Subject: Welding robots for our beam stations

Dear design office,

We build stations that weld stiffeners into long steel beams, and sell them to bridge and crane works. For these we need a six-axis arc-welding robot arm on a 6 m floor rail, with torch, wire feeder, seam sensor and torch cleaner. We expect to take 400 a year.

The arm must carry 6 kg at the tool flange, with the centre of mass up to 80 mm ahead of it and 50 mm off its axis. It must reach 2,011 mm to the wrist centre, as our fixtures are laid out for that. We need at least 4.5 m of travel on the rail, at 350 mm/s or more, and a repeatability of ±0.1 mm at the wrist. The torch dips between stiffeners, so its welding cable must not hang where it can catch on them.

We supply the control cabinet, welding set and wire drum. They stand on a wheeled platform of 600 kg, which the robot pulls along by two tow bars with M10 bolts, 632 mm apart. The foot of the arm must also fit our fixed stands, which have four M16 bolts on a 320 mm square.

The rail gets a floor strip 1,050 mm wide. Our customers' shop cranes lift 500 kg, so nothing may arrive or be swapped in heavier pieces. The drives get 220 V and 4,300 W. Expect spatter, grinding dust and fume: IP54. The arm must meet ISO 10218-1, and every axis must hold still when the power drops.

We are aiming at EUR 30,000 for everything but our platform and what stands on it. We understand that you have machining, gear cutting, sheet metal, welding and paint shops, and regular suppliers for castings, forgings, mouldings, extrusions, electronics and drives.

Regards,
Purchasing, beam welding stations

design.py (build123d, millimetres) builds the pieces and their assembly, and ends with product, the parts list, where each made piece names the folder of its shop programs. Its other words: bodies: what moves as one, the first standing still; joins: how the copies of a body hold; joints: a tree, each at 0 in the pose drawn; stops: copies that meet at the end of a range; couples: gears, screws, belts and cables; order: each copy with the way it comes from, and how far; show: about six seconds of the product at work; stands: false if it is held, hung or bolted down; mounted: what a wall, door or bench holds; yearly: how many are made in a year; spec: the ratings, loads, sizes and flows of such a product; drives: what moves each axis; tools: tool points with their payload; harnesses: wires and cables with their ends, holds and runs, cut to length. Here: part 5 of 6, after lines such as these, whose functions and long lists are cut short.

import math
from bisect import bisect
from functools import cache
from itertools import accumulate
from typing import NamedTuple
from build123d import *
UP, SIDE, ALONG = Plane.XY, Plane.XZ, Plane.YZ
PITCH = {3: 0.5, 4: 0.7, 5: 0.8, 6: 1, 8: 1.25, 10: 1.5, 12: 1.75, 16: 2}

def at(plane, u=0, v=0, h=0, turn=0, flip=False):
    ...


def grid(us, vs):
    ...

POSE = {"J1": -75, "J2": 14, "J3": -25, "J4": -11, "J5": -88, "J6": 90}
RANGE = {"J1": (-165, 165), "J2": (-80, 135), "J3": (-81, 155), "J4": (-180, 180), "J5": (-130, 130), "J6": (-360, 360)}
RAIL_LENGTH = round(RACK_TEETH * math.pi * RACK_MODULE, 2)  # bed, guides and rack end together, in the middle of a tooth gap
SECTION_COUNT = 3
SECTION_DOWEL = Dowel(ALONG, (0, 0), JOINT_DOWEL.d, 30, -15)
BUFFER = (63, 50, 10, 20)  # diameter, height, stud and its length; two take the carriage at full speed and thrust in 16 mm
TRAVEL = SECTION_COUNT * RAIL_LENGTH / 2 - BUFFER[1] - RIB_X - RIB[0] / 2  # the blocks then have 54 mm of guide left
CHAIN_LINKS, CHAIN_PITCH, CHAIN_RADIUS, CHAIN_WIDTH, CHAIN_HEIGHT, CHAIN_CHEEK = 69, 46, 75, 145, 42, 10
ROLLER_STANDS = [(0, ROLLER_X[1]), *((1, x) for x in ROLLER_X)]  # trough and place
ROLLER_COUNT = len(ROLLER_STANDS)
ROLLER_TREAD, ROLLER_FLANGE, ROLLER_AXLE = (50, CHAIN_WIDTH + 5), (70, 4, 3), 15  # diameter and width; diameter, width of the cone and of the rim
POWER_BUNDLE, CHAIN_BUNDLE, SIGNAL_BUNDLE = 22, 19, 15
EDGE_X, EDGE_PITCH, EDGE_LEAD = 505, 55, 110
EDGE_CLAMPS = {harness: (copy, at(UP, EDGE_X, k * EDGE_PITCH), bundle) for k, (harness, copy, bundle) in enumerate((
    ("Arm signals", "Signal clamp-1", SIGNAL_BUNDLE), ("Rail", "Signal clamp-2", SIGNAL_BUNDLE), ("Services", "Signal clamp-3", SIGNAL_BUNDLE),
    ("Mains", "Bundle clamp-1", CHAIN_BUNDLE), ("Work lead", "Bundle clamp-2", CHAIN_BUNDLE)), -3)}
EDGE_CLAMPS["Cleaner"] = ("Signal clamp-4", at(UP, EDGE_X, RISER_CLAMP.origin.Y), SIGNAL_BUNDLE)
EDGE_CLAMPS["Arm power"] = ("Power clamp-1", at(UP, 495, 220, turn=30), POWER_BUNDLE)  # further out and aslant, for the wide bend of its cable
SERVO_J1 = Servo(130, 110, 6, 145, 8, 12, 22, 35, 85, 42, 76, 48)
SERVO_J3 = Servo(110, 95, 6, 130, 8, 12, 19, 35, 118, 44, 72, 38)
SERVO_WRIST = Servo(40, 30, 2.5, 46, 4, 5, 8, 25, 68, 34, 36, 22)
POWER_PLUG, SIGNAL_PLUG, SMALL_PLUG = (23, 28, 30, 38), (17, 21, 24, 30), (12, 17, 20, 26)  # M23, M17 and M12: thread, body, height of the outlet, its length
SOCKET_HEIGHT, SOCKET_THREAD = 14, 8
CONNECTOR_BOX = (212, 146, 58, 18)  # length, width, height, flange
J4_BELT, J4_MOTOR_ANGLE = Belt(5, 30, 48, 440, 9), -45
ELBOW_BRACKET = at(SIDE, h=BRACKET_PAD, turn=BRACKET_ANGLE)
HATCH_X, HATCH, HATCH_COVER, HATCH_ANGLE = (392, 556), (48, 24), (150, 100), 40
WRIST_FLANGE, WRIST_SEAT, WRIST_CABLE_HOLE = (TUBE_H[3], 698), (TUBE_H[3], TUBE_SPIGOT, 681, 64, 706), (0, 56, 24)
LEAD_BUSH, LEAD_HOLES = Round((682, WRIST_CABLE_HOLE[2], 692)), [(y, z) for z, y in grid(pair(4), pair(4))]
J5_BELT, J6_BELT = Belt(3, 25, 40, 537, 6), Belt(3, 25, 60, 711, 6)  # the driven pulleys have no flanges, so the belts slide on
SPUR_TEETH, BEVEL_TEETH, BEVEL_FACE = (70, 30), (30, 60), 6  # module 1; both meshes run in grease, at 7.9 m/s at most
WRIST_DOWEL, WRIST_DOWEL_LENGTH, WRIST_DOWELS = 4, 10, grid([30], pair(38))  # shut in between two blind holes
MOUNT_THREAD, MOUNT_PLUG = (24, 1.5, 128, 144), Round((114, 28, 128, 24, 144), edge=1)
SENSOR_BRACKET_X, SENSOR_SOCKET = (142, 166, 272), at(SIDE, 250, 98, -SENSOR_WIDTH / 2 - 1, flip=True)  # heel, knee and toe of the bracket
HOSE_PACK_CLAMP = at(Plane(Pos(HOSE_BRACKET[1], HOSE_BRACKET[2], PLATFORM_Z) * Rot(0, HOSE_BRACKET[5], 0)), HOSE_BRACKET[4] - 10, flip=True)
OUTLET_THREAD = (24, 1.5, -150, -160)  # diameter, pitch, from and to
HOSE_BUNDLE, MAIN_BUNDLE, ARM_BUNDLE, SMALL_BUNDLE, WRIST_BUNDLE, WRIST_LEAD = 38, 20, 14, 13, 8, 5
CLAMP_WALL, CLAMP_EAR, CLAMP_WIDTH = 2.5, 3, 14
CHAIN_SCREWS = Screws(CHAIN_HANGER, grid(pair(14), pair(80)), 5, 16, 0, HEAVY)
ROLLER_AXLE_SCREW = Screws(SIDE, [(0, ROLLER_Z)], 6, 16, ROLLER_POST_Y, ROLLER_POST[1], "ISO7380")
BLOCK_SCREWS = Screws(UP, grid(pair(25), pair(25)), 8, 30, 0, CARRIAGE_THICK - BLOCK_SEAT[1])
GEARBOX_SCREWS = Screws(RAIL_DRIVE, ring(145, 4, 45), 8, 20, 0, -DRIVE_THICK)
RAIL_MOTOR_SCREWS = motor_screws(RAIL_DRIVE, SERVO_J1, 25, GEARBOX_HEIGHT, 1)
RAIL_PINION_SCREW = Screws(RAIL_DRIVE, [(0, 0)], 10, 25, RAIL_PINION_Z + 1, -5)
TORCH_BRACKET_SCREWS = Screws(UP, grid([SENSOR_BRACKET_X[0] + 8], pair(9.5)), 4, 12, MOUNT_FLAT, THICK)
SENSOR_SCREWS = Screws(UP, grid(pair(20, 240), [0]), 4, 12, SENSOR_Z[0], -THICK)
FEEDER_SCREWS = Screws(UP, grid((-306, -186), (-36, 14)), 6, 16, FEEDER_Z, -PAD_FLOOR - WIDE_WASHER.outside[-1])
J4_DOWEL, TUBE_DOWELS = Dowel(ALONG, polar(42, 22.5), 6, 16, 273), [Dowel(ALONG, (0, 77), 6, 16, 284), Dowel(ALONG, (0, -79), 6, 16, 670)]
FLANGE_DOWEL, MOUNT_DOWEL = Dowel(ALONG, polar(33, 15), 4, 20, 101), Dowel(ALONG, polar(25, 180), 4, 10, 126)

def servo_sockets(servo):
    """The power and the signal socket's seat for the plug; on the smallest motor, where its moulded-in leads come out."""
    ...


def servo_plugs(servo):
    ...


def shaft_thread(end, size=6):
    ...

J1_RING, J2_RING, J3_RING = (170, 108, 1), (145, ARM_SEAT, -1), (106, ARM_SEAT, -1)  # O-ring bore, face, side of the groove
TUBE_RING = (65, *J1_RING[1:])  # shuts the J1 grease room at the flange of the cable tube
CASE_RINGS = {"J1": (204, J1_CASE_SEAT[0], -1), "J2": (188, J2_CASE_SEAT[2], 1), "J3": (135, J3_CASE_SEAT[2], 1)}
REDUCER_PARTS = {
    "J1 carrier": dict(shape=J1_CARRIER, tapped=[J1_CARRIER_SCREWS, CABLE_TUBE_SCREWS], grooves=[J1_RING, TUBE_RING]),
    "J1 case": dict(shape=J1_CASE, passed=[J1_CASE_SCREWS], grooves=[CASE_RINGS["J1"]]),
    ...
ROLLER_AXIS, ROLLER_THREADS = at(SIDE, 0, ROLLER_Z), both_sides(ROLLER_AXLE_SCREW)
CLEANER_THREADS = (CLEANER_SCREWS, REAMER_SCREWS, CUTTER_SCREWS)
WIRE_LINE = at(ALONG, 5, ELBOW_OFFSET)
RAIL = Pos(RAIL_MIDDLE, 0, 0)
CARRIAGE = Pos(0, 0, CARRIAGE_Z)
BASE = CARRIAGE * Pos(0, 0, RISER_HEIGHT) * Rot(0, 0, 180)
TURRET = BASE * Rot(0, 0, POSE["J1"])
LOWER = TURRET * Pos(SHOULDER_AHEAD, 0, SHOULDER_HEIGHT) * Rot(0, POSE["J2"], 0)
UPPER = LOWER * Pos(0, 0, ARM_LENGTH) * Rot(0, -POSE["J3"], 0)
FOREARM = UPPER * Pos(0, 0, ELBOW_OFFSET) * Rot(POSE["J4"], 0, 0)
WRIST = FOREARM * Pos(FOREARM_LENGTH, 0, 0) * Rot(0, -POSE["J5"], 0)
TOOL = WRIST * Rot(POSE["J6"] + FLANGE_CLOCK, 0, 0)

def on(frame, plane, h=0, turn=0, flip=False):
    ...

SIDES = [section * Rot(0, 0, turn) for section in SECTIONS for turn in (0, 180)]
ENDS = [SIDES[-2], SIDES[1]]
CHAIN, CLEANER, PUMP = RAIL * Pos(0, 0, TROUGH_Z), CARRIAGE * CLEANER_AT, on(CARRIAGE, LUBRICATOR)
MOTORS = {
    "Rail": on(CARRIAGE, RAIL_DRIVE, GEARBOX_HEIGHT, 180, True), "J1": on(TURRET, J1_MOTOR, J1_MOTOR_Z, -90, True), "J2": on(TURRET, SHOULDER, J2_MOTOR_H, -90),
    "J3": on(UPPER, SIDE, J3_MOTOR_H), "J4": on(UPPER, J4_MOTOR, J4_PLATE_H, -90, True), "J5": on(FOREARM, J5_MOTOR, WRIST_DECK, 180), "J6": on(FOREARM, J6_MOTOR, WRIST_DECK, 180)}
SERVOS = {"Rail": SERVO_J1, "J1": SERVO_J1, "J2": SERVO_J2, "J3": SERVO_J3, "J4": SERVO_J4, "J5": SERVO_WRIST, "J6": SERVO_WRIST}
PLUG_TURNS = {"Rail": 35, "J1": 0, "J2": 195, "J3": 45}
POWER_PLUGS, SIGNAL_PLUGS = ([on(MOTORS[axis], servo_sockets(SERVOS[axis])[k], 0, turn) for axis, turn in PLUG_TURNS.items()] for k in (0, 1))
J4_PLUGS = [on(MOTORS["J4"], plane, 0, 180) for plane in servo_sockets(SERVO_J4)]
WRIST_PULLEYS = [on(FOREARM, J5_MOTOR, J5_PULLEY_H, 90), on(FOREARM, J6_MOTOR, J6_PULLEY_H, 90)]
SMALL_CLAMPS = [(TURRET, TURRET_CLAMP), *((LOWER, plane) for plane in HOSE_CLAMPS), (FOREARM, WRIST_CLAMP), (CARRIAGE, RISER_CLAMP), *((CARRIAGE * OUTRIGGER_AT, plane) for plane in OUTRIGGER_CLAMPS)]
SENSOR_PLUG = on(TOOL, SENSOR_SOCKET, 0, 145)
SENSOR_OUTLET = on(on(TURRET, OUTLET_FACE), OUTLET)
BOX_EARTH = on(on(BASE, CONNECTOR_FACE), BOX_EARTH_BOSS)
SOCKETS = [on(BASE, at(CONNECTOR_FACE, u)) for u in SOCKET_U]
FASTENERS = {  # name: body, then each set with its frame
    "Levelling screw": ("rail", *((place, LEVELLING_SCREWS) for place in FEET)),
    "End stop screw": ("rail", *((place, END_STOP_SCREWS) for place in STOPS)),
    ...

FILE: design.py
# ======== The product

def point(frame, *p):
    return [round(v, 3) for v in (frame * Pos(*p)).position]


def way(frame, *p):
    return [round(v, 6) for v in ((frame * Pos(*p)).position - frame.position).normalized()]


def each(name, count=0):
    count = count or sum(len(s.points) for _, s in FASTENERS[name][1:])
    return [f"{name}-{k + 1}" for k in range(count)]


def copies(*names):
    return [name if name.rpartition("-")[2].isdigit() or name[0] == "@" else name + "-1" for name in names]


def female(*sets, plane=None):
    return [{"male": False, "d": s.size, "pitch": PITCH[s.size], "from": point((plane or s.plane).location, u, v, s.face), "to": point((plane or s.plane).location, u, v, s.face - s.way * s.depth)}
            for s in sets for u, v in s.points]


def thread(male, d, pitch, h0, h1, plane=UP):
    return [{"male": male, "d": d, "pitch": pitch, "from": point(plane.location, 0, 0, h0), "to": point(plane.location, 0, 0, h1)}]


def bought(name, material, finish, grams, threads=()):
    return {"bought": name, "material": material, "finish": finish, "grams": grams, **({"threads": threads} if threads else {})}


WHITE, BLACK, RUBBER = "#eeeee0 paint", "#17171a paint", "black rubber"
MADE = {
    ("cast iron", BLACK): ["Base"],
    ("ductile iron", WHITE): ["Turret"],
    ("aluminium A356", WHITE): ["Lower arm", "Elbow housing", "Forearm tube", "Wrist housing", "Wrist cover", "Wrist body"],  # heat treated to T6 at the foundry
    ("aluminium A356", BLACK): ["Connector box", "Outlet box"],
    ("mild steel S235", WHITE): ["Rail foot", "Rail beam", "Guide cover", "Joint plate", "Seat bar", "Chain trough", "Roller post", "End stop", "Cable bracket", "Elbow bracket"],
    ("mild steel S235", BLACK): ["Carriage plate", "Carriage rib", "Jack block", "Drive plate", "Riser foot", "Riser tube", "Riser top", "Riser gusset", "Feeder channel", "Hose bracket",
                                 "Chain bracket", "Outrigger beam", "Outrigger cap", "Outrigger post", "Cleaner plate", "Sensor bracket", "Pinion guard"],
    ("mild steel S235", "zinc steel"): ["Base bracket", "J4 motor plate", "Wrist motor plate"],
    ("wear steel 450 HB", "blackened steel"): ["J2 washer plate", "J3 washer plate"],
    ("alloy steel 42CrMo4", "blackened steel"): ["J1 stop pin"],
    ("steel DC01", "#2c2c33 paint"): ["Turret cover", "Turret hood"],
    ("aluminium 5052-H32", BLACK): ["Arm cover", "Slot plate"],
    ("aluminium 5052-H32", WHITE): ["Rear plate", "Forearm cover"],
    ("aluminium 6061-T6", "aluminium"): ["J4 pulley", "J4 motor pulley", "J4 pulley ring", "Wrist pulley", "Wrist pulley ring", "J5 pulley", "Cross pulley"],
    ("aluminium 7075-T6", WHITE): ["Wrist plate", "J4 flange"],
    ("case-hardening steel 16MnCr5", "steel"): ["Rail pinion", "J1 pinion", "Centre gear", "Cross gear", "Lay gear"],  # flanks are left as hobbed and hardened
    ("steel C45", "steel"): ["Cable tube", "J4 shaft", "Cross shaft", "Pinion shaft", "Tool flange"],
    ("stainless steel 304", "stainless steel"): ["Guide tube"],
    ("phenolic laminate", "black plastic"): ["Insulating disc", "Feeder pad"],
    ("acetal (POM)", "black plastic"): ["Torch liner"],
    ("rubber NBR", RUBBER): ["Connector gasket", "Outlet gasket"],
    ("FR4", "green paint"): ["Encoder board"],  # solder mask
}
pieces = {name: {"folder": name.lower().replace(" ", "_"), "material": material, "finish": finish} for (material, finish), names in MADE.items() for name in names}
# Screws are class 12.9 and go in with medium thread locker, plugs and through holes with sealant
pieces |= {name: {"bought": f"{s.kind} M{s.size}x{s.length}"} for name, (_, (_, s), *_) in FASTENERS.items()}

MOTOR_DATA = {  # watts, rated N m at 2,000 or 3,000 rpm, rated amps, grams
    "Rail": (1500, 7.16, 7.5, 7500), "J1": (1500, 7.16, 7.5, 7500), "J2": (2000, 9.55, 9, 10000), "J3": (1200, 4, 5, 6000),
    "J4": (200, 0.64, 1.5, 1300), "J5": (100, 0.32, 1, 700), "J6": (100, 0.32, 1, 700)}
for axis, servo in SERVOS.items():
    watts, torque, _, grams = MOTOR_DATA[axis]
    unit = f"{axis} AC servo motor 220 V {watts} W, {torque} N m, frame {servo.frame}, {4500 if servo.frame > 100 else 6000} rpm at most, IP65, with keyed shaft, 24 V brake and absolute encoder"
    sockets = [thread(True, plug[0], 1, 0, SOCKET_THREAD, plane) * (servo is not SERVO_WRIST) for plug, plane in zip(servo_plugs(servo), servo_sockets(servo))]
    pieces[f"{axis} stator"] = bought(unit, "steel", BLACK, grams * 0.55, sockets[0])
    pieces[f"{axis} brake"] = bought(unit, "steel", BLACK, grams * 0.19, sockets[1])
    pieces[f"{axis} encoder"] = bought(unit, "aluminium", "#26262b paint", grams * 0.03)
    pieces[f"{axis} rotor"] = bought(unit, "steel", "steel", grams * 0.23, female(shaft_thread(servo.shaft_length)) * (servo.frame > 100))

REDUCERS = {  # grams of each part
    "hollow cycloidal reducer size 100C, 36.75:1, 980 N m, with main bearings and seal": {"J1 carrier": 9000, "J1 case": 6000, "J1 input sleeve": 1200},
    "cycloidal reducer size 125N, 121:1, 1225 N m, with main bearings and seal": {"J2 case": 4300, "J2 carrier": 9200, "J2 input gear": 450},
    "cycloidal reducer size 42N, 121:1, 412 N m, with main bearings and seal": {"J3 case": 1900, "J3 carrier": 4100, "J3 input gear": 300},
    "hollow strain wave reducer size 40, bore 46, 50:1, 137 N m, with crossed roller bearing and seals": {"J4 circular spline": 2500, "J4 flexspline": 2000, "J4 wave generator": 900},
    "hollow strain wave reducer size 17, bore 19, 50:1, 21 N m, with crossed roller bearing, two input bearings and seals": {"J5 circular spline": 590, "J5 flexspline": 310, "J5 wave generator": 100},
    "large-bore strain wave reducer size 25, bore 41, 30:1, 15 N m, with crossed roller bearing, two input bearings and seals": {"J6 circular spline": 700, "J6 flexspline": 400, "J6 wave generator": 150},
}
for unit, parts in REDUCERS.items():
    pieces |= {name: bought(unit, "steel", "blackened steel" if "case" in name or "circular" in name else "steel", grams, female(*REDUCER_PARTS[name].get("tapped", ()), plane=UP)) for name, grams in parts.items()}

GEARBOX = "planetary gearbox size 120, 20:1, 300 N m"
TORCH, FEEDER_UNIT = "robot MIG torch 500 A, through-arm, with collision mount, its normally closed switch, and endless rotary coupling with ten signal ways and a side lead", "robot MIG feed unit, 24 V 80 W motor, four rolls, with gas valve"

MOTOR_CONNECTOR = "heavy-duty modular connector size 24 B, housing and hood, IP65: 12 pins 830 V 40 A for J1 to J3, 20 pins 500 V 16 A for J4 to J6, 12 brake pins"
SIGNAL_CONNECTOR = "heavy-duty signal connector size 10 B, 42 pins, housing and hood, IP65"
BEVEL_SET = "hardened and lapped spiral bevel gear, module 1"
TORCH_PARTS = {"Collision mount": ("aluminium", 750), "Torch body": ("#27447c paint", 350), "Torch nut": ("#c8406a paint", 60), "Torch neck": ("stainless steel", 450), "Gas nozzle": ("copper", 80), "Contact tip": ("copper", 40)}
FEEDER_PARTS = {"Feeder case": (BLACK, 2300), "Feeder door": ("#e8321e paint", 450), "Feeder window": ("clear", 20), "Feeder latch": ("black plastic", 10), "Feeder drive": ("aluminium", 3000)}
pieces |= {name: bought(TORCH, "aluminium" if name == "Collision mount" else "copper" if data[0] == "copper" else "brass", *data, (female(TORCH_BRACKET_SCREWS) + thread(False, *MOUNT_THREAD, ALONG)) * (name == "Collision mount"))
           for name, data in TORCH_PARTS.items()}
pieces |= {name: bought(FEEDER_UNIT, "PC" if name == "Feeder window" else "steel", *data, (female(FEEDER_SCREWS) + thread(False, *OUTLET_THREAD, WIRE_LINE)) * (name == "Feeder case")) for name, data in FEEDER_PARTS.items()}
CLEANER_UNIT = "torch cleaning unit 24 V 10 W, 6 bar, with nozzle vice, reamer and its air motor, wire cutter, sprayer and tray"
CLEANER_PARTS = {"Cleaner case": ("steel", "#33353a paint", 9000), "Cleaner reamer": ("aluminium", "#dfe2e0 paint", 3200), "Cleaner cutter": ("steel", "#dfe2e0 paint", 1100), "Cleaner bottle": ("HDPE", "#c4c4c8 plastic", 420)}
pieces |= {name: bought(CLEANER_UNIT, *data, female(*CLEANER_THREADS) * (name == "Cleaner case")) for name, data in CLEANER_PARTS.items()}
CHAIN_UNIT = f"energy chain 28 x 125 inside, R{CHAIN_RADIUS}, {CHAIN_LINKS} links of {CHAIN_PITCH}, with end links, separators and strain reliefs"
ROLLER_UNIT = f"flanged support roller {ROLLER_TREAD[0]} x {ROLLER_TREAD[1]}, on two sealed ball bearings, axle {ROLLER_AXLE} tapped M{ROLLER_AXLE_SCREW.size}"
pieces |= {
    "Feeder outlet": bought("torch cable connector 500 A", "brass", "black plastic", 120, thread(True, *OUTLET_THREAD)),
    "Torch union": bought("torch cable connector 500 A", "brass", "brass", 150),
    "Torch plug": bought("torch cable plug 500 A, with gas way, wire way and ten signal pins", "brass", "brass", 110, thread(True, *MOUNT_THREAD)),
    "Rail gearbox case": bought(GEARBOX, "steel", BLACK, 4600, female(GEARBOX_SCREWS, RAIL_MOTOR_SCREWS, plane=UP)),
    "Rail gearbox carrier": bought(GEARBOX, "steel", "steel", 2400, female(RAIL_PINION_SCREW, plane=UP)),
    "Rail gearbox sun": bought(GEARBOX, "steel", "steel", 280),
    "Guide rail": bought(f"linear guide rail size 35, {RAIL_LENGTH:.0f} long, ends ground for butt joints", "steel", "steel", 12600),
    "Guide block": bought("linear guide ball block size 35", "steel", "steel", 1450, female(BLOCK_SCREWS)),
    "Rack": bought(f"ground rack module 3, 29 x 29 x {RAIL_LENGTH:.0f}, ends cut for butt joints", "steel", "blackened steel", 11400),
    "Lubricator": bought("electric lubricator 24 V 20 W for fluid grease, 1.5 l, with timer, gauge and filler", "aluminium", "#c9c9c4 paint", 3200),
    "Energy chain": bought(CHAIN_UNIT, "PA6-GF30", "black plastic", 4650),
    "Chain end": bought(CHAIN_UNIT, "PA6-GF30", "black plastic", 260, female(CHAIN_SCREWS, plane=UP)),
    "Chain roller": bought(ROLLER_UNIT, "acetal (POM)", "white plastic", 480),
    "Roller axle": bought(ROLLER_UNIT, "steel", "zinc steel", 265, female(*ROLLER_THREADS)),
    "Buffer": bought("polyurethane buffer 63 x 50 with M10 stud", "rubber", RUBBER, 210, thread(True, BUFFER[2], PITCH[BUFFER[2]], 0, -BUFFER[3])),
    "Rail pinion washer": bought("shaft end washer 10.5 x 45 x 4", "steel", "zinc steel", 47),
    "J1 pinion washer": bought("shaft end washer 6.4 x 30 x 2", "steel", "zinc steel", 11),
    "Earth lock washer": bought("serrated lock washer DIN 6798 A 6.4", "steel", "zinc steel", 0.4),
    "Drive washer": {"bought": "ISO7089 M10"},
    "Insulator washer": {"bought": "ISO7089 M4"},
    "Jack nut": {"bought": "ISO4032 M8"},
    "Section nut": {"bought": "ISO4032 M12"},
    "Cross shaft washer": bought("shaft end washer 3.2 x 14 x 1", "steel", "zinc steel", 1.2),
    "Thread insert": bought("threaded insert M4 in M6 x 8", "steel", "zinc steel", 1, thread(True, 6, PITCH[6], 0, -8) + thread(False, 4, PITCH[4], 0, -8)),
    "J4 key": bought("parallel key DIN 6885 A 6 x 4 x 20", "steel", "steel", 3.5),
    "Cross key": bought("parallel key DIN 6885 A 3 x 3 x 10", "steel", "steel", 0.7),
    "Feeder washer": bought("wide washer 6.4 x 18 x 1.6", "steel", "zinc steel", 2.8),
    "J1 stop sleeve": bought("polyurethane bush 30 x 46 x 32, 95 Shore A", "rubber", RUBBER, 37),
    "Torch grommet": bought("silicone diaphragm grommet 64 x 23", "silicone", RUBBER, 16),
    "Lead bush": bought("split sealing insert 24 for four leads of 5", "rubber NBR", RUBBER, 4),
    "Edge bush": bought("rubber edge bush 42 x 38", "rubber NBR", RUBBER, 3),
    "Tube bush": bought("rubber edge bush 54.5 x 50.5", "rubber NBR", RUBBER, 4),
    "Rack nozzle": bought("grease metering nozzle M6, push-in for 6 mm hose", "brass", "nickel", 36, thread(True, 6, 1, 0, -8)),
    "Base dowel": {"bought": "ISO2338 12x30"},
    "Seat pin": {"bought": "ISO2338 8x20"},
    "Wrist dowel": {"bought": f"ISO2338 {WRIST_DOWEL}x{WRIST_DOWEL_LENGTH}"},
    **{f"{name} dowel": {"bought": f"ISO2338 {pin.d}x{pin.length}"} for name, pin in (("Forearm", TUBE_DOWELS[0]), ("Section", SECTION_DOWEL), ("Mount", MOUNT_DOWEL))},
    **{name: bought(f"diamond locating pin {size}, hardened", "steel", "steel", grams)
       for name, size, grams in (("J2 dowel", "10 x 24", 12), ("J3 dowel", "8 x 24", 7.5), ("J4 dowel", "6 x 16", 3), ("Flange dowel", "4 x 20", 1.5), ("Wrist diamond pin", "4 x 10", 0.8))},
    "Motor socket": bought(MOTOR_CONNECTOR, "aluminium", "#8d97a3 paint", 330),
    "Motor plug": bought(MOTOR_CONNECTOR, "aluminium", "#8d97a3 paint", 420),
    "Base socket": bought(SIGNAL_CONNECTOR, "aluminium", "#8d97a3 paint", 160),
    "Base plug": bought(SIGNAL_CONNECTOR, "aluminium", "#8d97a3 paint", 220),
    "Power plug": bought("M23 angled power plug, 6 pins, 630 V 28 A", "zinc", BLACK, 110, thread(False, POWER_PLUG[0], 1, 0, SOCKET_THREAD + 1)),
    "Signal plug": bought("M17 angled signal plug, 7 pins", "zinc", BLACK, 55, thread(False, SIGNAL_PLUG[0], 1, 0, SOCKET_THREAD + 1)),
    "Sensor socket": bought("M12 panel socket, 8 pins, M16 thread", "brass", "nickel", 20, thread(True, 16, 1.5, 0, -10)),
    "J4 power plug": bought("M12 angled power plug, M-coded, 6 pins, 630 V 8 A, IP67", "zinc", BLACK, 30, thread(False, SMALL_PLUG[0], 1, 0, SOCKET_THREAD + 1)),
    "J4 signal plug": bought("M12 angled signal plug, A-coded, 8 pins, screened, IP67", "zinc", BLACK, 30, thread(False, SMALL_PLUG[0], 1, 0, SOCKET_THREAD + 1)),
    "Sensor plug": bought("M12 angled signal plug, A-coded, 8 pins, screened, IP67", "zinc", "nickel", 30, thread(False, SMALL_PLUG[0], 1, 0, SOCKET_THREAD + 1)),
    "Centre bearing inner ring": bought("ball bearing 6814, 70 x 90 x 10", "steel", "steel", 60),
    "Centre bearing outer ring": bought("ball bearing 6814, 70 x 90 x 10", "steel", "steel", 75),
    "J4 bearing inner ring": bought("ball bearing 6811-2RS, 55 x 72 x 9", "steel", "steel", 38),
    "J4 bearing outer ring": bought("ball bearing 6811-2RS, 55 x 72 x 9", "steel", "steel", 45),
    "Wrist bearing inner ring": {"bought": "BEARING 688"},
    "Wrist bearing outer ring": {"bought": "BEARING 688"},
    "Cross bearing inner ring": {"bought": "BEARING 6800"},
    "Cross bearing outer ring": {"bought": "BEARING 6800"},
    "Guide bearing inner ring": bought("ball bearing 6809-2RS, 45 x 58 x 7", "steel", "steel", 18),
    "Guide bearing outer ring": bought("ball bearing 6809-2RS, 45 x 58 x 7", "steel", "steel", 22),
    "J1 seal": bought("lip seal 60 x 82 x 7", "rubber NBR", RUBBER, 28),
    "Cross shaft seal": bought("lip seal 10 x 19 x 7", "rubber FKM", RUBBER, 3),
    "J6 seal": bought("lip seal 40 x 47 x 4", "rubber NBR", RUBBER, 4),
    "J1 O-ring": {"bought": f"ORING {J1_RING[0]}x2"},
    "Cable tube O-ring": {"bought": f"ORING {TUBE_RING[0]}x2"},
    "J2 O-ring": {"bought": f"ORING {J2_RING[0]}x2"},
    "J3 O-ring": {"bought": f"ORING {J3_RING[0]}x2"},
    **{f"{axis} case O-ring": {"bought": f"ORING {bore}x2"} for axis, (bore, _, _) in CASE_RINGS.items()},
    "Motor O-ring": {"bought": f"ORING {SERVO_J1.pilot + 4}x2"},
    "J3 motor O-ring": {"bought": f"ORING {SERVO_J3.pilot + 4}x2"},
    "Eye bolt": bought("lifting eye bolt DIN 580 M12", "steel", WHITE, 180, thread(True, 12, PITCH[12], 0, -20)),
    "Grease nipple": bought("grease nipple DIN 71412 M6", "steel", "zinc steel", 3, thread(True, 6, 1, 0, -5)),
    "Arm grommet": bought("cable bush 32 x 14", "rubber NBR", RUBBER, 12),
    "Motor grommet": bought("cable bush 24 x 11", "rubber NBR", RUBBER, 7),
    "Blanking plug": bought("blanking plug 16", "rubber NBR", RUBBER, 3),
    **{f"{name} clamp": bought(f"lined split saddle cable clamp {bundle}", "steel", "zinc steel", round(1.4 * bundle))
       for name, bundle in (("Pack", HOSE_BUNDLE), ("Base", MAIN_BUNDLE), ("Arm", ARM_BUNDLE), ("Small", SMALL_BUNDLE), ("Forearm", WRIST_BUNDLE),
                            ("Power", POWER_BUNDLE), ("Bundle", CHAIN_BUNDLE), ("Signal", SIGNAL_BUNDLE))},
    **{f"{axis} belt": bought(f"timing belt HTD {belt.length}-{belt.pitch}M-{belt.width}", "rubber", RUBBER, grams) for axis, belt, grams in (("J4", J4_BELT, 15), ("J5", J5_BELT, 8), ("J6", J6_BELT, 11))},
    "Bevel pinion": bought(f"{BEVEL_SET}, {BEVEL_TEETH[0]} teeth", "steel", "steel", 22),
    "Bevel wheel": bought(f"{BEVEL_SET}, {BEVEL_TEETH[1]} teeth", "steel", "steel", 60),
    "Seam sensor": bought("laser seam sensor 24 V 5 W", "aluminium", "#1d2c55 paint", 420, female(SENSOR_SCREWS) + thread(True, SMALL_PLUG[0], 1, 0, SOCKET_THREAD, SENSOR_SOCKET)),
}


def motor_case(axis):
    return [f"{axis} {part}" for part in ("stator", "brake", "encoder")]


def bearing(name, k=1):
    return [f"{name} inner ring-{k}", f"{name} outer ring-{k}"]


bodies = {name: copies(*names) for name, names in {
    "rail": ["Rail beam"],
    "base": ["Base", *each("Guide block", 4), "Carriage plate", *each("Carriage rib", 4), "Jack block", "Pinion guard", "Jack nut", "Drive plate", *each("Drive washer", 4), "Rail gearbox case", *motor_case("Rail"), "Motor O-ring",
             "Power plug", "Signal plug", *each("Small clamp", 7)[4:], "Lubricator", "Rack nozzle", "Riser foot", "Riser tube", "Riser top", *each("Riser gusset", 8), *each("Base dowel", 2), "J1 stop pin", "J1 stop sleeve",
             "Chain bracket", "Chain end", *(copy for copy, _, _ in EDGE_CLAMPS.values()), "Outrigger beam", "Outrigger cap", "Outrigger post", "Cleaner plate", *CLEANER_PARTS,
             "Base bracket", "Base clamp", *each("Earth lock washer", 2), "Connector gasket", "Connector box", "Motor socket", "Motor plug", "Base socket", "Base plug", "Encoder board",
             "J1 carrier", "J1 O-ring", "Cable tube", "Cable tube O-ring", *each("Tube bush", 2)],
    "turret": ["Turret", "J1 case", "J1 case O-ring", "J2 case O-ring", "Centre bearing outer ring", "J1 seal", *motor_case("J1"), *motor_case("J2"), "Motor O-ring-2", "Motor O-ring-3", "Power plug-2", "Signal plug-2", "Power plug-3", "Signal plug-3",
               "Turret cover", "Turret hood", *each("Eye bolt", 2), "Arm grommet", "Motor grommet", "Outlet gasket", "Outlet box", "Sensor socket", "Cable bracket", "Small clamp", "Grease nipple", "J2 case"],
    "lower arm": ["Lower arm", "J2 carrier", "J2 O-ring", "J2 dowel", *each("J2 washer plate", 3), "J3 carrier", "J3 O-ring", "J3 dowel", *each("J3 washer plate", 3), "Earth lock washer-3", "Arm cover",
                  *each("Arm clamp", 2), *each("Blanking plug", 2), "Small clamp-2", "Small clamp-3", "Grease nipple-2", "Grease nipple-3"],
    "elbow": ["Elbow housing", "J3 case", "J3 case O-ring", *motor_case("J3"), "J3 motor O-ring", "Power plug-4", "Signal plug-4", "Elbow bracket", "Rear plate", "Cable bracket-2", "Guide bearing outer ring",
              "J4 circular spline", "J4 bearing outer ring", "J4 belt", "J4 motor plate", *motor_case("J4"), "J4 power plug", "J4 signal plug",
              "Feeder channel", "Hose bracket", "Pack clamp", "Feeder pad", *each("Feeder washer", 4), *FEEDER_PARTS, "Feeder outlet", "Torch union"],
    "forearm": ["Forearm tube", "J4 flexspline", "J4 flange", "J4 dowel", *each("Forearm dowel", 2), "Guide tube", "Guide bearing inner ring", *each("Edge bush", 2), *each("Forearm cover", 2), "Forearm clamp", "Small clamp-4",
                "Wrist housing", "Torch grommet", "Lead bush", "Wrist cover", "Slot plate", "Blanking plug-3", "Blanking plug-4", *each("Wrist motor plate", 2), *motor_case("J5"), *motor_case("J6"), "J5 belt", "J6 belt", "J5 circular spline"],
    "wrist": ["Wrist body", "J5 flexspline", "Wrist plate", "Wrist dowel", "Wrist diamond pin", *each("Wrist bearing outer ring", 3), "J6 circular spline", "J6 seal", "Grease nipple-4"],
    "flange": ["Tool flange", "J6 flexspline", "Torch liner", "Flange dowel", "Insulating disc", *each("Insulator washer", 6), *each("Thread insert", 6), "Mount dowel", *TORCH_PARTS, "Torch plug", "Sensor bracket", "Seam sensor", "Sensor plug"],
    **{f"chain roller {k + 1}": [f"Chain roller-{k + 1}"] for k in range(ROLLER_COUNT)},
    "rail pinion": ["Rail pinion", "Rail gearbox carrier", "Rail pinion washer"],
    "rail rotor": ["Rail rotor", "Rail gearbox sun"],
    "J1 input": ["Centre gear", "J1 input sleeve", "Centre bearing inner ring"],
    "J1 rotor": ["J1 rotor", "J1 pinion", "J1 pinion washer"],
    "J2 rotor": ["J2 rotor", "J2 input gear"],
    "J3 rotor": ["J3 rotor", "J3 input gear"],
    "J4 input": ["J4 shaft", "J4 wave generator", "J4 bearing inner ring", "J4 key", "J4 pulley"],
    "J4 rotor": ["J4 rotor", "J4 motor pulley", "J4 pulley ring"],
    "J5 input": ["J5 wave generator", "J5 pulley", "Cross bearing outer ring", "Cross shaft seal"],
    "J5 rotor": ["J5 rotor", "Wrist pulley-1", "Wrist pulley ring-1"],
    "J6 input": ["J6 wave generator", "Bevel wheel"],
    "J6 pinion shaft": ["Pinion shaft", "Bevel pinion", "Lay gear", "Wrist bearing inner ring-2", "Wrist bearing inner ring-3"],
    "J6 cross shaft": ["Cross shaft", "Cross gear", "Wrist bearing inner ring-1", "Cross bearing inner ring", "Cross key", "Cross pulley", "Cross shaft washer"],
    "J6 rotor": ["J6 rotor", "Wrist pulley-2", "Wrist pulley ring-2"],
}.items()}
for name, (owner, *_) in FASTENERS.items():
    bodies[owner] += each(name)

X, Y, Z, BACK, RIGHT, DOWN = (1, 0, 0), (0, 1, 0), (0, 0, 1), (-1, 0, 0), (0, -1, 0), (0, 0, -1)


def hinge(name, parent, child, frame, axis=Z):
    limits = {"range": [end - POSE[name] for end in RANGE[name]]} if name in RANGE else {}
    return {"name": name, "type": "hinge", "on": parent, "moves": child or name, "at": point(frame, 0, 0, 0), "axis": way(frame, *axis), **limits}


def couple(follows, drive, follower, driver, **how):
    return {"follows": follows, "drive": drive, "between": copies(follower, driver), **how}


def put(names, frame=None, side=Z, travel=60):
    names = copies(*[names] if isinstance(names, str) else names)
    return {"put": names, "from": way(frame, *side), "travel": travel} if frame else {"put": names}


def slid(name, frame, *moves):
    """Put in by several straight moves, listed from its place outward."""
    return {"put": copies(name), "path": [[round(v, 3) for v in (frame * Pos(*move)).position - frame.position] for move in moves]}


def driven(name, names=None, k=1):
    frame, screws = FASTENERS[name][k]
    return put(names or each(name), frame * screws.plane.location, (0, 0, screws.way), screws.length + 10)


def singly(name):
    return [driven(name, screw) for screw in each(name)]


def group(name, *steps):
    return {"group": name, "steps": list(steps)}


def motor(axis, frame=None, side=Z):
    return put([*motor_case(axis), f"{axis} rotor"], frame, side)


def geared_motor(axis, o_ring, frame):
    return group(f"{axis} motor", motor(axis), put(o_ring, frame, RIGHT), put(f"{axis} input gear", frame, RIGHT), driven(f"{axis} input screw"))


def plugs(k):
    return [put(f"Power plug-{k}", POWER_PLUGS[k - 1], Z, 12), put(f"Signal plug-{k}", SIGNAL_PLUGS[k - 1], Z, 12)]


def flanged(k):
    return group(f"wrist pulley {k}", put(f"Wrist pulley-{k}"), put(f"Wrist pulley ring-{k}", WRIST_PULLEYS[k - 1], Z, 10))


def wrist_motor(axis, k):
    return group(f"{axis} motor", motor(axis), put(f"Wrist motor plate-{k}", FOREARM, RIGHT), driven(f"{axis} motor screw"), put(f"@wrist pulley {k}", FOREARM, RIGHT), driven(f"{axis} motor set screw"))


def share(name, k, count):
    """The copies of a piece in set k, of sets of that many."""
    return each(name, (k + 1) * count)[-count:]


def rail_section(k):
    beams, plates = share("Rail beam", k, 2), share("Joint plate", k, 4)
    return group(f"section {k + 1}", put(beams[0]), put(share("Rail foot", k, 3), RAIL, DOWN), put(beams[1], RAIL), put(plates[:2], RAIL, X), put(plates[2:], RAIL, BACK), put(share("Seat bar", k, 2), RAIL),
                 driven("Levelling screw", share("Levelling screw", k, 6)), put(share("Seat pin", k, 12), RAIL), put(share("Guide rail", k, 2), RAIL), driven("Guide screw", share("Guide screw", k, 50)),
                 put(share("Rack", k, 1), RAIL), driven("Rack screw", share("Rack screw", k, 13)))


def rail_seam(k):
    return [put(share("Section dowel", k, 2), RAIL, X), put(f"@section {k + 2}", RAIL, X), driven("Section screw", share("Section screw", k, 4)), put(share("Section nut", k, 4), RAIL, X, 30)]


def roller_stand(k):
    posts = zip(share("Roller post", k, 2), share("Roller axle screw", k, 2), (RIGHT, Y))
    return group(f"roller {k + 1}", put([f"Roller axle-{k + 1}", f"Chain roller-{k + 1}"]), *(put(name, RAIL, side, 30) for *names, side in posts for name in names))


def trough_with_rollers(k):
    rollers = [n for n, (trough, _) in enumerate(ROLLER_STANDS) if trough == k]
    return group(f"trough {k + 1}", put(f"Chain trough-{k + 1}"), *(step for n in rollers for step in (
        put(f"@roller {n + 1}", RAIL, Z, 100), *(driven("Roller post screw", share("Roller post screw", post, 2), post + 1) for post in (2 * n, 2 * n + 1)))))


def bed_welds(k):
    right, left = beams = share("Rail beam", k, 2)
    return [*grid(share("Rail foot", k, 3), beams), *zip(share("Seat bar", k, 2), beams), *zip(share("Joint plate", k, 4), (right, left, left, right))]


order = [
    # Rail bed. The guide on the rack's side and the rack are pushed against the seat pins; the other guide is set from the first. At each seam the guides are lined up in a clamp, the racks with a toothed gauge
    *map(rail_section, range(SECTION_COUNT)), put("@section 1"), *(step for k in range(SECTION_COUNT - 1) for step in rail_seam(k)),
    put(["Guide block-1", "Guide block-3"], RAIL, BACK, TRAVEL + 200), put(["Guide block-2", "Guide block-4"], RAIL, X, TRAVEL + 200),
    *(step for k, side in enumerate(ENDS) for step in (put(share("End stop", k, 2), side, X), driven("End stop screw", share("End stop screw", k, 4), 2 * k + 1), put(share("Buffer", k, 2), side, BACK))),
    *map(roller_stand, range(ROLLER_COUNT)), trough_with_rollers(0), trough_with_rollers(1), put(["@trough 1", "@trough 2", "Chain trough-3"], RAIL, Z, 100),
    {"put": copies("Energy chain", "Chain end"), "path": [[400, 0, 0], [0, 0, 200]]}, driven("Trough screw"),
    # Carriage and riser. The jack screw pushes the pinion into the rack until 0.03 mm of backlash is left; then the drive screws are tightened
    group("carriage frame", put("Carriage plate"), put(["Carriage rib-1", "Carriage rib-2"], RAIL, DOWN), put(["Carriage rib-3", "Carriage rib-4"], RAIL, DOWN, 100), put("Chain bracket", RAIL, DOWN), put("Pinion guard", RAIL, DOWN, 100), put("Jack block", RAIL)),
    group("carriage", put("@carriage frame"), put("Lubricator", RAIL), driven("Lubricator screw"), put("Rack nozzle", RAIL)),
    put("@carriage", RAIL, Z, 120), driven("Block screw"), driven("Chain screw"),
    group("rail drive", put(["Rail gearbox case", "Rail gearbox carrier", "Rail gearbox sun"]), put("Drive plate", RAIL, DOWN, 100), driven("Gearbox screw"), put("Rail pinion", RAIL, DOWN),
          put("Rail pinion washer", RAIL, DOWN), driven("Rail pinion screw")),
    put("@rail drive", RAIL, Z, 120), put(each("Drive washer", 4), RAIL), put("Jack nut", RAIL, Y, 20), driven("Jack screw"), driven("Drive screw"),
    put("Motor O-ring-1", RAIL), motor("Rail", RAIL), driven("Rail motor screw"), *plugs(1),
    group("riser", put("Riser foot"), put("Riser tube", RAIL), put("Outrigger beam", RAIL, BACK), put(each("Riser gusset", 8), RAIL, Z, 100), put("Riser top", RAIL),
          put("Outrigger cap", RAIL, BACK), put("Outrigger post", RAIL), put("Cleaner plate", CLEANER)),
    put("@riser", RAIL), driven("Riser screw"), put(each("Base dowel", 2), RAIL),
    group("cleaner", put(list(CLEANER_PARTS)), driven("Reamer screw"), driven("Cutter screw")), put("@cleaner", CLEANER), put(each("Cleaner screw"), CLEANER, DOWN, 150),
    *(step for k, clamp in enumerate(SMALL_CLAMPS[4:]) for step in (put(f"Small clamp-{k + 5}", on(*clamp)), driven("Carriage clamp screw", share("Carriage clamp screw", k, 2), k + 1))),
    *(step for k, side in enumerate(SIDES) for step in (put(f"Guide cover-{k + 1}", side, RIGHT, 100), driven("Guide cover screw", share("Guide cover screw", k, 4), k + 1))),
    # J1
    group("J1 reducer", put(["J1 carrier", "J1 case", "J1 input sleeve"]), put("Centre gear", BASE), driven("Centre gear screw"), put(bearing("Centre bearing"), BASE),
          put("Cable tube O-ring", BASE, DOWN), put("Cable tube", BASE, DOWN, 130), driven("Cable tube screw"), put("Tube bush-1", BASE, DOWN), put("Tube bush-2", BASE), put("J1 case O-ring", BASE, Z, 80)),
    group("J1 stop", put("J1 stop pin"), put("J1 stop sleeve", BASE, DOWN, 80)), group("base", put("Base"), put("@J1 stop", BASE), put("Earth lock washer", BASE, BACK, 120), driven("Earth screw")),
    group("waist", put("Turret"), put("J1 seal", BASE, DOWN, 80), put("@J1 reducer", BASE, DOWN, 100), driven("J1 case screw"), put(["Grease nipple-1", "J1 grease plug"], BASE, Z, 220), put("J1 O-ring", BASE, DOWN),
          put("@base", BASE, DOWN, 100), driven("J1 carrier screw")),
    put("@waist", BASE), *singly("Base bolt"),
    group("J1 motor", motor("J1"), put("Motor O-ring-2", BASE, DOWN), put("J1 pinion", BASE, DOWN), put("J1 pinion washer", BASE, DOWN), driven("J1 pinion screw")),
    put("@J1 motor", BASE, Z, 240), driven("J1 motor screw"), *plugs(2), put("Cable bracket-1", BASE, Z, 20), driven("Turret bracket screw"), put(each("Eye bolt", 2), BASE),
    put("Arm grommet", BASE), put("Motor grommet", TURRET, Y),
    # J2 and the lower arm
    group("J2 reducer", put(["J2 case", "J2 carrier"]), put("J2 dowel", LOWER, RIGHT)), put("J2 case O-ring", TURRET, RIGHT), put("@J2 reducer", TURRET, RIGHT, 120), driven("J2 case screw"), driven("J2 grease plug"),
    geared_motor("J2", "Motor O-ring-3", TURRET), put("@J2 motor", TURRET, Y, 100), driven("J2 motor screw"), *plugs(3),
    put("J2 O-ring", LOWER, RIGHT), put("Lower arm", LOWER, RIGHT), put(each("J2 washer plate", 3), LOWER, RIGHT), driven("J2 carrier screw"),
    put("Earth lock washer-3", LOWER, RIGHT), driven("Arm earth screw"), put(each("Blanking plug", 2), LOWER, Y),
    # Elbow, with the drives of J3 and J4. Each belt goes on slack; its motor is then drawn back with a spring balance (J4 90 N, J5 and J6 50 N) and its plate screwed down
    geared_motor("J3", "J3 motor O-ring", UPPER), group("J3 reducer", put(["J3 case", "J3 carrier"]), put("J3 dowel", UPPER, RIGHT)),
    group("J4 reducer", put(["J4 circular spline", "J4 flexspline", "J4 wave generator"]), put("J4 shaft", UPPER, BACK), driven("J4 shaft screw")),
    group("J4 motor", motor("J4"), put("J4 motor plate", UPPER, BACK), driven("J4 motor screw"), put("J4 motor pulley", UPPER, BACK), put("J4 pulley ring", UPPER, BACK), driven("J4 motor set screw")),
    group("elbow", put("Elbow housing"), put("@J4 reducer", UPPER, X, 240), driven("J4 case screw"), put(bearing("J4 bearing"), UPPER, BACK),
          slid("J4 key", UPPER, (0, -5, 0), (-60, 0, 0)), put("J4 pulley", UPPER, BACK), driven("J4 set screw"), driven("J4 key plug"),
          put("@J4 motor", UPPER, BACK, 200), put("J4 belt", UPPER, BACK), driven("J4 plate screw"), put("Rear plate", UPPER, BACK, 20), driven("Rear plate screw"),
          put("J4 power plug", J4_PLUGS[0], Z, 10), put("J4 signal plug", J4_PLUGS[1], Z, 10),
          put("J3 case O-ring", UPPER, RIGHT), put("@J3 reducer", UPPER, RIGHT, 120), driven("J3 case screw"), put("@J3 motor", UPPER, Y, 100), driven("J3 motor screw"), driven("J3 grease plug"),
          *plugs(4), put("J3 O-ring", UPPER, RIGHT)),
    put("@elbow", UPPER, Y), put(each("J3 washer plate", 3), LOWER, RIGHT), driven("J3 carrier screw"), put(["Grease nipple-2", "Grease nipple-3"], LOWER, RIGHT), put("Elbow bracket", UPPER, RIGHT), driven("Elbow bracket screw"),
    group("J4 flange", put("J4 flange"), put("J4 dowel", UPPER, BACK), put("Forearm dowel-1", UPPER, X), put("Guide tube", UPPER, BACK)), put("@J4 flange", UPPER, X, 260), driven("J4 output screw"),
    put(bearing("Guide bearing"), UPPER, BACK, 20), put("Edge bush-1", UPPER, BACK, 20), put("Edge bush-2", UPPER, X), put("Cable bracket-2", UPPER, BACK, 20), driven("Rear bracket screw"),
    # Wrist and forearm, on the bench. The bevel pinion lies on an anvil in the J6 bore while its shaft is pressed in.
    # Bevel wheel and J5 pulley are warmed to 150 C, the cross bearing to 110 C, and slip on: no pressing force goes through the bearings behind them
    flanged(1), flanged(2), wrist_motor("J5", 1), wrist_motor("J6", 2), group("wrist plate", put("Wrist plate"), put(["Wrist dowel", "Wrist diamond pin"], FOREARM, Y)),
    group("cross shaft", put("Cross shaft"), put("Cross gear", WRIST, Y), put(bearing("Wrist bearing", 1), WRIST, Y)),
    group("pinion shaft", put("Pinion shaft"), put("Lay gear", WRIST, RIGHT), put(bearing("Wrist bearing", 2), WRIST, Y), put(bearing("Wrist bearing", 3), WRIST, RIGHT)),
    group("J6 reducer", put(["J6 circular spline", "J6 flexspline", "J6 wave generator"]), put("Bevel wheel", WRIST, BACK), put("Flange dowel", WRIST, X)),
    group("wrist", put("Wrist body"), put("Bevel pinion", WRIST, X, 70), put("@pinion shaft", WRIST, RIGHT), put("@cross shaft", WRIST, RIGHT), put("@J6 reducer", WRIST, X),
          driven("J6 case screw"), put("Tool flange", WRIST, X, 100), driven("Tool flange screw"), put("J6 seal", WRIST, BACK, 80), put("Torch liner", WRIST, BACK, 170),
          put("Grease nipple-4", WRIST, Y), driven("J6 grease plug")),
    group("forearm", put("Wrist housing"), put(["J5 circular spline", "J5 flexspline", "J5 wave generator"], FOREARM, RIGHT), driven("J5 case screw"), put("J5 pulley", FOREARM, RIGHT),
          put("@wrist plate", FOREARM, Y), driven("J5 output screw"), put("@wrist", FOREARM, Y, 90), driven("Hub screw"), driven("Wrist plate screw"),
          put("Cross shaft seal", FOREARM, RIGHT), put(bearing("Cross bearing"), FOREARM, RIGHT), put("@J5 motor", FOREARM, RIGHT, 150), put("@J6 motor", FOREARM, RIGHT, 150), put("J5 belt", FOREARM, RIGHT),
          slid("Cross key", FOREARM, (2, 0, 0), (0, -30, 0)), put("Cross pulley", FOREARM, RIGHT), put("Cross shaft washer", FOREARM, RIGHT), driven("Cross shaft screw"),
          put("J6 belt", FOREARM, RIGHT), driven("Wrist slide screw"), put(["Lead bush", "Torch grommet", "Forearm dowel-2"], FOREARM, BACK), put("Forearm tube", FOREARM, BACK), *singly("Tube front screw")),
    put("@forearm", FOREARM, X), *singly("Tube rear screw"),
    # The harness goes in here, and its clamps are shut round it; the base clamp is shut outside, and goes in on its bracket through the rear window
    group("base clamp", put("Base bracket"), put("Base clamp", BASE, DOWN), driven("Base clamp screw")), put("@base clamp", BASE, BACK, 160), driven("Base bracket screw"),
    slid("Arm clamp-1", LOWER, (0, 0, -55), (0, -60, 0)), slid("Arm clamp-2", LOWER, (0, 0, 65), (0, -60, 0)), driven("Arm clamp screw"), put("Forearm clamp", FOREARM, RIGHT, 120), driven("Forearm clamp screw"),
    # Covers and the wrist plate are bedded in liquid gasket, and the hoods of the base plugs go on at the site
    group("connector box", put("Connector box"), put("Earth lock washer-2", BOX_EARTH), driven("Box earth screw"),
          put(["Motor socket", "Motor plug", "Base socket", "Base plug"], BASE, BACK), driven("Socket screw"), put("Encoder board", BASE, X), driven("Board screw"), put("Connector gasket", BASE, X)),
    put("@connector box", BASE, BACK), driven("Connector box screw"),
    *(step for k, (copy, _, _) in enumerate(EDGE_CLAMPS.values()) for step in (put(copy, RAIL), driven("Edge clamp screw", share("Edge clamp screw", k, 2)))),
    group("outlet box", put("Outlet box"), put("Sensor socket", SENSOR_OUTLET), put("Outlet gasket", TURRET, X)), put("@outlet box", TURRET, BACK), driven("Outlet box screw"),
    group("turret cover", put("Turret cover"), put("Turret hood", BASE)), put("@turret cover", BASE, Z, 50), driven("Turret cover screw"),
    put("Arm cover", LOWER, RIGHT), driven("Arm cover screw"),
    put(each("Forearm cover", 2), FOREARM, RIGHT), *(driven("Forearm cover screw", each("Forearm cover screw")[2 * k:2 * k + 2], k + 1) for k in range(4)),
    put("Wrist cover", FOREARM, RIGHT), driven("Wrist cover screw"), put("Slot plate", FOREARM, RIGHT), driven("Slot plate screw"), put(["Blanking plug-3", "Blanking plug-4"], FOREARM, Y),
    # Welding equipment; the sensor's hose and the hose pack are laid before their clamps are shut
    group("insulator", put("Insulating disc"), put([*each("Thread insert", 6), "Mount dowel"], TOOL, X)), put("@insulator", TOOL, X), put(each("Insulator washer", 6), TOOL, X), driven("Insulator screw"),
    group("torch", put(list(TORCH_PARTS)), put("Torch plug", TOOL, BACK)), put("@torch", TOOL, X), *singly("Mount screw"),
    group("sensor", put("Seam sensor"), put("Sensor bracket", TOOL, DOWN), driven("Sensor screw", share("Sensor screw", 1, 2), 2)),
    put("@sensor", TOOL), driven("Sensor screw", share("Sensor screw", 0, 2)), put("Sensor plug", SENSOR_PLUG, Z, 10),
    put("Small clamp-1", TURRET, RIGHT), driven("Turret clamp screw"), put(["Small clamp-2", "Small clamp-3"], LOWER, RIGHT), driven("Hose clamp screw"), put("Small clamp-4", FOREARM, Y), driven("Wrist clamp screw"),
    put("Feeder channel", UPPER, Z, 30), driven("Channel screw"), put("Hose bracket", UPPER, DOWN), driven("Hose bracket screw"),
    group("feeder", put(list(FEEDER_PARTS)), put("Feeder pad", UPPER, DOWN), put(each("Feeder washer", 4), UPPER, DOWN), driven("Feeder screw"), put(["Feeder outlet", "Torch union"], UPPER, X)),
    put("@feeder", UPPER), driven("Pad screw"), put("Pack clamp", on(UPPER, HOSE_PACK_CLAMP)), driven("Pack clamp screw"),
]

joins = [[*copies(a, b), how] for how, pairs in {
    # MAG fillet welds; bed and carriage are stress relieved and then machined; the hood is TIG stitched
    "weld": [*(weld for k in range(SECTION_COUNT) for weld in bed_welds(k)), *grid(["Chain bracket"], each("Carriage rib", 2)),
             *grid(["Outrigger beam"], ("Riser tube", "Riser foot", "Outrigger cap", "Outrigger post")), ("Cleaner plate", "Outrigger post"),
             *((part, "Carriage plate") for part in (*each("Carriage rib", 4), "Jack block", "Pinion guard")), *((f"Carriage rib-{a}", f"Carriage rib-{b}") for a in (1, 2) for b in (3, 4)),
             ("Riser tube", "Riser foot"), ("Riser top", "Riser tube"), *((gusset, part) for gusset in each("Riser gusset", 8) for part in ("Riser tube", "Riser top")), ("Turret hood", "Turret cover")],
    # Grommets, plugs, seals, dowels and keys are drawn at the size they have once pressed in
    "press": [*((pin, "Riser top") for pin in each("Base dowel", 2)), ("Wrist dowel", "Wrist plate"), ("Wrist diamond pin", "Wrist plate"), ("J2 dowel", "J2 carrier"), ("J3 dowel", "J3 carrier"),
              ("J4 dowel", "J4 flange"), *zip(each("Forearm dowel", 2), ("J4 flange", "Wrist housing")), ("Flange dowel", "J6 flexspline"), ("Mount dowel", "Insulating disc"),
              *((pin, f"Seat bar-{2 * k + 1}") for k in range(SECTION_COUNT) for pin in share("Seat pin", k, 12)),
              *(seam for k in range(SECTION_COUNT - 1) for seam in zip(share("Section dowel", k, 2), share("Joint plate", k, 4))),
              ("J1 stop pin", "Base"), ("J4 key", "J4 shaft"), ("Cross key", "Cross shaft"), ("Guide tube", "J4 flange"), ("Torch liner", "Tool flange"),
              *((plug, "Lower arm") for plug in each("Blanking plug", 2)), *((plug, "Wrist housing") for plug in share("Blanking plug", 1, 2)), *((bush, "Guide tube") for bush in each("Edge bush", 2)), *((bush, "Cable tube") for bush in each("Tube bush", 2)),
              ("Arm grommet", "Turret"), ("Motor grommet", "Turret"), ("Torch grommet", "Wrist housing"), ("Lead bush", "Wrist housing"),
              ("J1 seal", "Turret"), ("Cross shaft seal", "J5 wave generator"), ("J6 seal", "Wrist body"),
              *zip(bearing("Centre bearing"), ("Centre gear", "Turret")), *zip(bearing("J4 bearing"), ("J4 shaft", "Elbow housing")), *zip(bearing("Guide bearing"), ("Guide tube", "Rear plate")),
              *zip(bearing("Wrist bearing", 1), ("Cross shaft", "Wrist body")), ("Cross bearing inner ring", "Cross shaft"),
              *zip(bearing("Wrist bearing", 2), ("Pinion shaft", "Wrist body")), *zip(bearing("Wrist bearing", 3), ("Pinion shaft", "Wrist plate")),
              ("Cross gear", "Cross shaft"), ("Lay gear", "Pinion shaft"), ("Bevel pinion", "Pinion shaft"), ("Bevel wheel", "J6 wave generator"), ("J5 pulley", "J5 wave generator"),
              ("J4 pulley ring", "J4 motor pulley"), *zip(each("Wrist pulley ring", 2), each("Wrist pulley", 2))],
    "glue": [("Cross bearing outer ring", "J5 wave generator")],  # retaining compound, in the reducer's H7 bore
    "rests": [("Cleaner bottle", "Cleaner case")],  # it hangs by its shoulder in the holder, and lifts out for filling
}.items() for a, b in pairs]

# ======== Wiring
# The controller and the welding set stand in cabinets of their own, on the platform that the carriage tows: their cables to the robot travel with it and do not flex, and the energy chain brings their supplies.
# The stop button on the controller, or the stop circuit of the fence, drops the drives' contactor and the brake supply.
#   Rail             Source                          Volts        Amps                       Reaches
#   L, N             shop's isolator, 20 A breaker   220 AC       19.5                       controller: two single cores in the energy chain
#   L1 L2 L3         shop's isolator, 25 A breaker   380 AC       25 (19.5 without end)      welding set: three single cores in the energy chain, beside its work lead and gas hose
#   STOP, GATE       controller's two stop channels  24 DC        0.02                       stop buttons and gate switch of the fence: a cable in the energy chain, beside the data cable and the air hose
#   J1..J6 U V W     servo drivers 1 to 6            220 AC       7.5, 9, 5, 1.5, 1, 1       each motor: the arm's power cable, Motor plug and socket, its six motor cores (peaks of 3 x for seconds: 27 A on 40 A pins)
#   J1..J6 BRAKE     brake outputs 1 to 6            24 DC        0.8, 0.8, 0.6, 0.3 each    each brake: two of those six
#   +5V              controller, Base socket         5 DC         0.6                        each encoder: the arm's signal cable, Base plug, Encoder board; a screened twisted pair brings its data back
#   VBAT             +5V, or the cell on the board   3.6 DC       0.0006                     the encoders' turn counters
#   SENSOR +24V      controller, Base socket         24 DC        0.25                       seam sensor: Sensor socket on the turret, the hose outside the arm, the torch lead and its coupling
#   Rail U V W       servo driver 7, brake output 7  220 AC, 24   7.5, 0.8                   rail motor, brake and encoder: two cables over the carriage's rear edge
#   PUMP, CLEANER    controller, outputs and input   24 DC        0.9, 0.4                   lubricator and torch cleaner: a cable each over that edge, beside the cleaner's air hose
#   WELD, FEED, GAS  welding set                     40 DC, 24    350, 3.5, 0.3              feeder, then the torch cable through J4 and J6
#   CRASH            the controller's stop input     24 DC        0.02                       normally closed switch of the collision mount: control cable, feeder, two cores of the torch cable
#   PE               shop, through chain and cabinet                                         Motor socket, the studs of base, connector box and lower arm, each motor's frame, each screen
# Breakers and fuses are in the cabinets; the cell feeds through 100 ohms and a diode, so it can be neither shorted nor charged.

ARM_AXES = list(RANGE)
MOTOR_CORES = [("{}_U", "red"), ("{}_V", "white"), ("{}_W", "black"), ("PE", "green-yellow"), ("{}_BRAKE+", "brown"), ("{}_BRAKE-", "blue")]
SCREEN = ("PE", "screen")
ENCODER_CORES = [("+5V", "red"), ("GND", "black"), ("VBAT", "orange"), ("GND", "grey"), ("{}_SD+", "blue"), ("{}_SD-", "violet"), SCREEN]
SENSOR_CORES = [("SENSOR_24V", "brown"), ("SENSOR_0V", "blue"), ("SENSOR_TX+", "white"), ("SENSOR_TX-", "orange"), ("SENSOR_RX+", "yellow"), ("SENSOR_RX-", "green"), SCREEN, SCREEN]
SENSOR_PAIRS = (3, 4, 7), (5, 6, 8)
TRUNK_CORES = [ENCODER_CORES[k // 2] for k in range(4)] + [(net.format(axis), colour) for axis in ARM_AXES for net, colour in ENCODER_CORES[4:6]]
CRASH_CORES = [("CRASH_OUT", "white 0.75 mm2"), ("CRASH_BACK", "grey 0.75 mm2")]
FEEDER_CORES = [*CRASH_CORES, ("FEED+", "red"), ("FEED-", "black"), ("GAS+", "brown"), ("GAS-", "blue")]
PUMP_CORES = [("PUMP+", "brown"), ("PUMP-", "blue")]
CLEANER_CORES = [("CLEANER_24V", "brown"), ("CLEANER_REAM", "white"), ("CLEANER_0V", "blue"), ("CLEANER_CUT", "black"), ("CLEANER_DONE", "grey")]
MAINS_CORES = [("L", "brown"), ("N", "blue"), ("L1", "brown"), ("L2", "black"), ("L3", "grey")]
STOP_CORES = list(zip((f"{loop}{channel}_{leg}" for loop in ("STOP", "GATE") for channel in (1, 2) for leg in ("OUT", "BACK")), ("white", "brown", "green", "yellow", "grey", "pink", "blue", "red")))
# Inside the arm all are loose single cores and thin pairs: J1 twists them 660 degrees a metre, and the pairs bear 690
MOTOR_WIRES = {"J1": "1.5 mm2", "J2": "1.5 mm2", "J3": "0.75 mm2", "J4": "0.34 mm2 PTFE", "J5": "0.34 mm2 PTFE", "J6": "0.34 mm2 PTFE"}
DATA_PAIR, SIGNAL_CABLE = ("2x0.08 screened twisted PTFE robot cable", 2.6), ("6x0.14 screened twisted-pair robot cable", 5)


def end(copy, by, frame, p, out, row=None, **words):
    return {"on": copies(copy)[0], "by": by, "at": point(frame, *p), "out": way(frame, *out), **({"row": way(frame, *row)} if row else {}), **words}


def loose_end(owner, by, frame, p, along):
    return {"body": owner, "by": by, "at": point(frame, *p), "along" if by == "strip" else "out": way(frame, *along)}


def hold(frame, p, along, **words):
    return {**words, "at": point(frame, *p), "along": way(frame, *along)}


def clamped(copy, frame, plane, bundle):
    return hold(on(frame, plane), (0, 0, bundle / 2 + CLAMP_WALL), X, by=copy, after=copy)


def led(frame, *points):
    return [point(frame, *p) for p in points]


def motor_ends(axis):
    if SERVOS[axis] is SERVO_WRIST:
        return {f"{axis} {line}": end(f"{axis} {part}", "lead", on(MOTORS[axis], plane), (0, 0, 0), Z, X)
                for line, part, plane in zip(("motor", "encoder"), ("stator", "brake"), servo_sockets(SERVO_WRIST))}
    if axis == "J4":
        kinds, places, names = ("M12 power 6", "M12 8"), J4_PLUGS, copies("J4 power plug", "J4 signal plug")
    else:
        k = list(PLUG_TURNS).index(axis)
        kinds, places, names = ("M23 6", "M17 7"), (POWER_PLUGS[k], SIGNAL_PLUGS[k]), (f"Power plug-{k + 1}", f"Signal plug-{k + 1}")
    return {f"{axis} {line}": end(f"{axis} {part}", kind, place, (size[3], 0, size[2]), X, drawn=name, keyed="numbered sleeve", fitted_in_place=axis != "Rail")
            for line, part, kind, place, name, size in zip(("motor", "encoder"), ("stator", "brake"), kinds, places, names, servo_plugs(SERVOS[axis]))}


def insert_row(socket, z, pitch=4):
    return end(socket, "ferrule", SOCKETS[socket == "Base socket"], (0, z, CONNECTOR_BOX[2] - 8), DOWN, X, pitch=pitch, keyed="housings of two sizes")


def currents(axis):
    return [MOTOR_DATA[axis][2]] * 3 + [0] + [{130: 0.8, 110: 0.6}.get(SERVOS[axis].frame, 0.3)] * 2


def cable(kind, d, start, finish, cores, axis="", amps=(0.1,) * 6, pins=None, skip=0):
    return {"kind": kind, "d": d, "from": start, "to": finish,
            "cores": [[net.format(axis), str(skip + k), str(k), colour, 0 if net == "PE" else amps[k - 1]] for k, (net, colour) in enumerate(cores, 1) if not pins or k in pins]}


def motor_cables(axis, kind, d, supply, feedback, skip=0):
    return [cable(kind, d, supply, f"{axis} motor", MOTOR_CORES, axis, currents(axis)), cable(*SIGNAL_CABLE, feedback, f"{axis} encoder", ENCODER_CORES, axis, skip=skip)]


def tails(start, finish, cores, size, axis="", amps=None):
    return [[net.format(axis), f"{start}.{k + 1}", f"{finish}.{k + 1}", f"{size} {colour}", amps[k] if amps else 0.3] for k, (net, colour) in enumerate(cores)]


ELBOW_TONGUE = on(UPPER, ELBOW_BRACKET)
WRIST_LINES = {  # y and z of its plug pair; its lengths behind the pair, before the bush and in the motor box, and its way there
    "J5 motor": ((32, 11), 90, 130, 170, (760, -20, 58), (795, -26, 62)), "J5 encoder": ((20, 30), 105, 120, 170, (760, 6, 58), (795, 4, 62)),
    "J6 motor": ((32, -11), 90, 145, 78), "J6 encoder": ((2, 38), 110, 120, 72)}


def coupling(line, out, mate):
    """Half of a sealed plug pair behind the front forearm cover, clear of the torch cable, where the wrist parts from the arm."""
    return {**loose_end("forearm", "M12 8" if "encoder" in line else "M12 power 6", FOREARM, (HATCH_X[1] - 20, *WRIST_LINES[line][0]), out), "mates": mate, "keyed": "numbered sleeve", "fitted_in_place": True}


def far_end(line):
    return line + " coupling" * (line in WRIST_LINES)


def wrist_lead(line, hole):
    """The cable that a wrist motor or its encoder comes with, from the motor box through the bush to its plug."""
    axis, plug, (_, _, outer, inner, *points) = line[:2], far_end(line), WRIST_LINES[line]
    leads = motor_cables(axis, "6x0.34 PTFE robot cable", WRIST_LEAD, plug, plug)
    return {"name": f"{line} lead", "after": "Wrist slide screw-6", "ends": {line: motor_ends(axis)[line], plug: coupling(line, X, f"Arm.{plug}")},
            "holds": {"bush": hold(on(FOREARM, at(ALONG, *WRIST_CABLE_HOLE[:2])), (*hole, sum(LEAD_BUSH.outside[::2]) / 2), Z, by="Lead bush-1", after="Lead bush-1")},
            "runs": [[plug, outer, "bush", inner, *led(FOREARM, *points), line]], "cables": [lead for lead in leads if lead["to"] == line]}


def over_edge(name, after, ends, holds, runs, **lines):
    """A harness that passes its clamp, "edge", and goes on along the rail to the cabinets on the platform."""
    copy, plane, bundle = EDGE_CLAMPS[name]
    chord = (plane.x_dir + X) * EDGE_LEAD / 2
    arc = round((2 * chord.length + EDGE_LEAD) / 3, 1)
    return {"name": name, "after": after, "ends": {**ends, "platform": loose_end("base", "open", CARRIAGE, plane.origin + chord + (0, 0, bundle / 2 + CLAMP_WALL), BACK)},
            "holds": {**holds, "edge": clamped(copy, CARRIAGE, plane, bundle)}, "runs": [*runs, ["edge", arc, "platform"]], **lines}
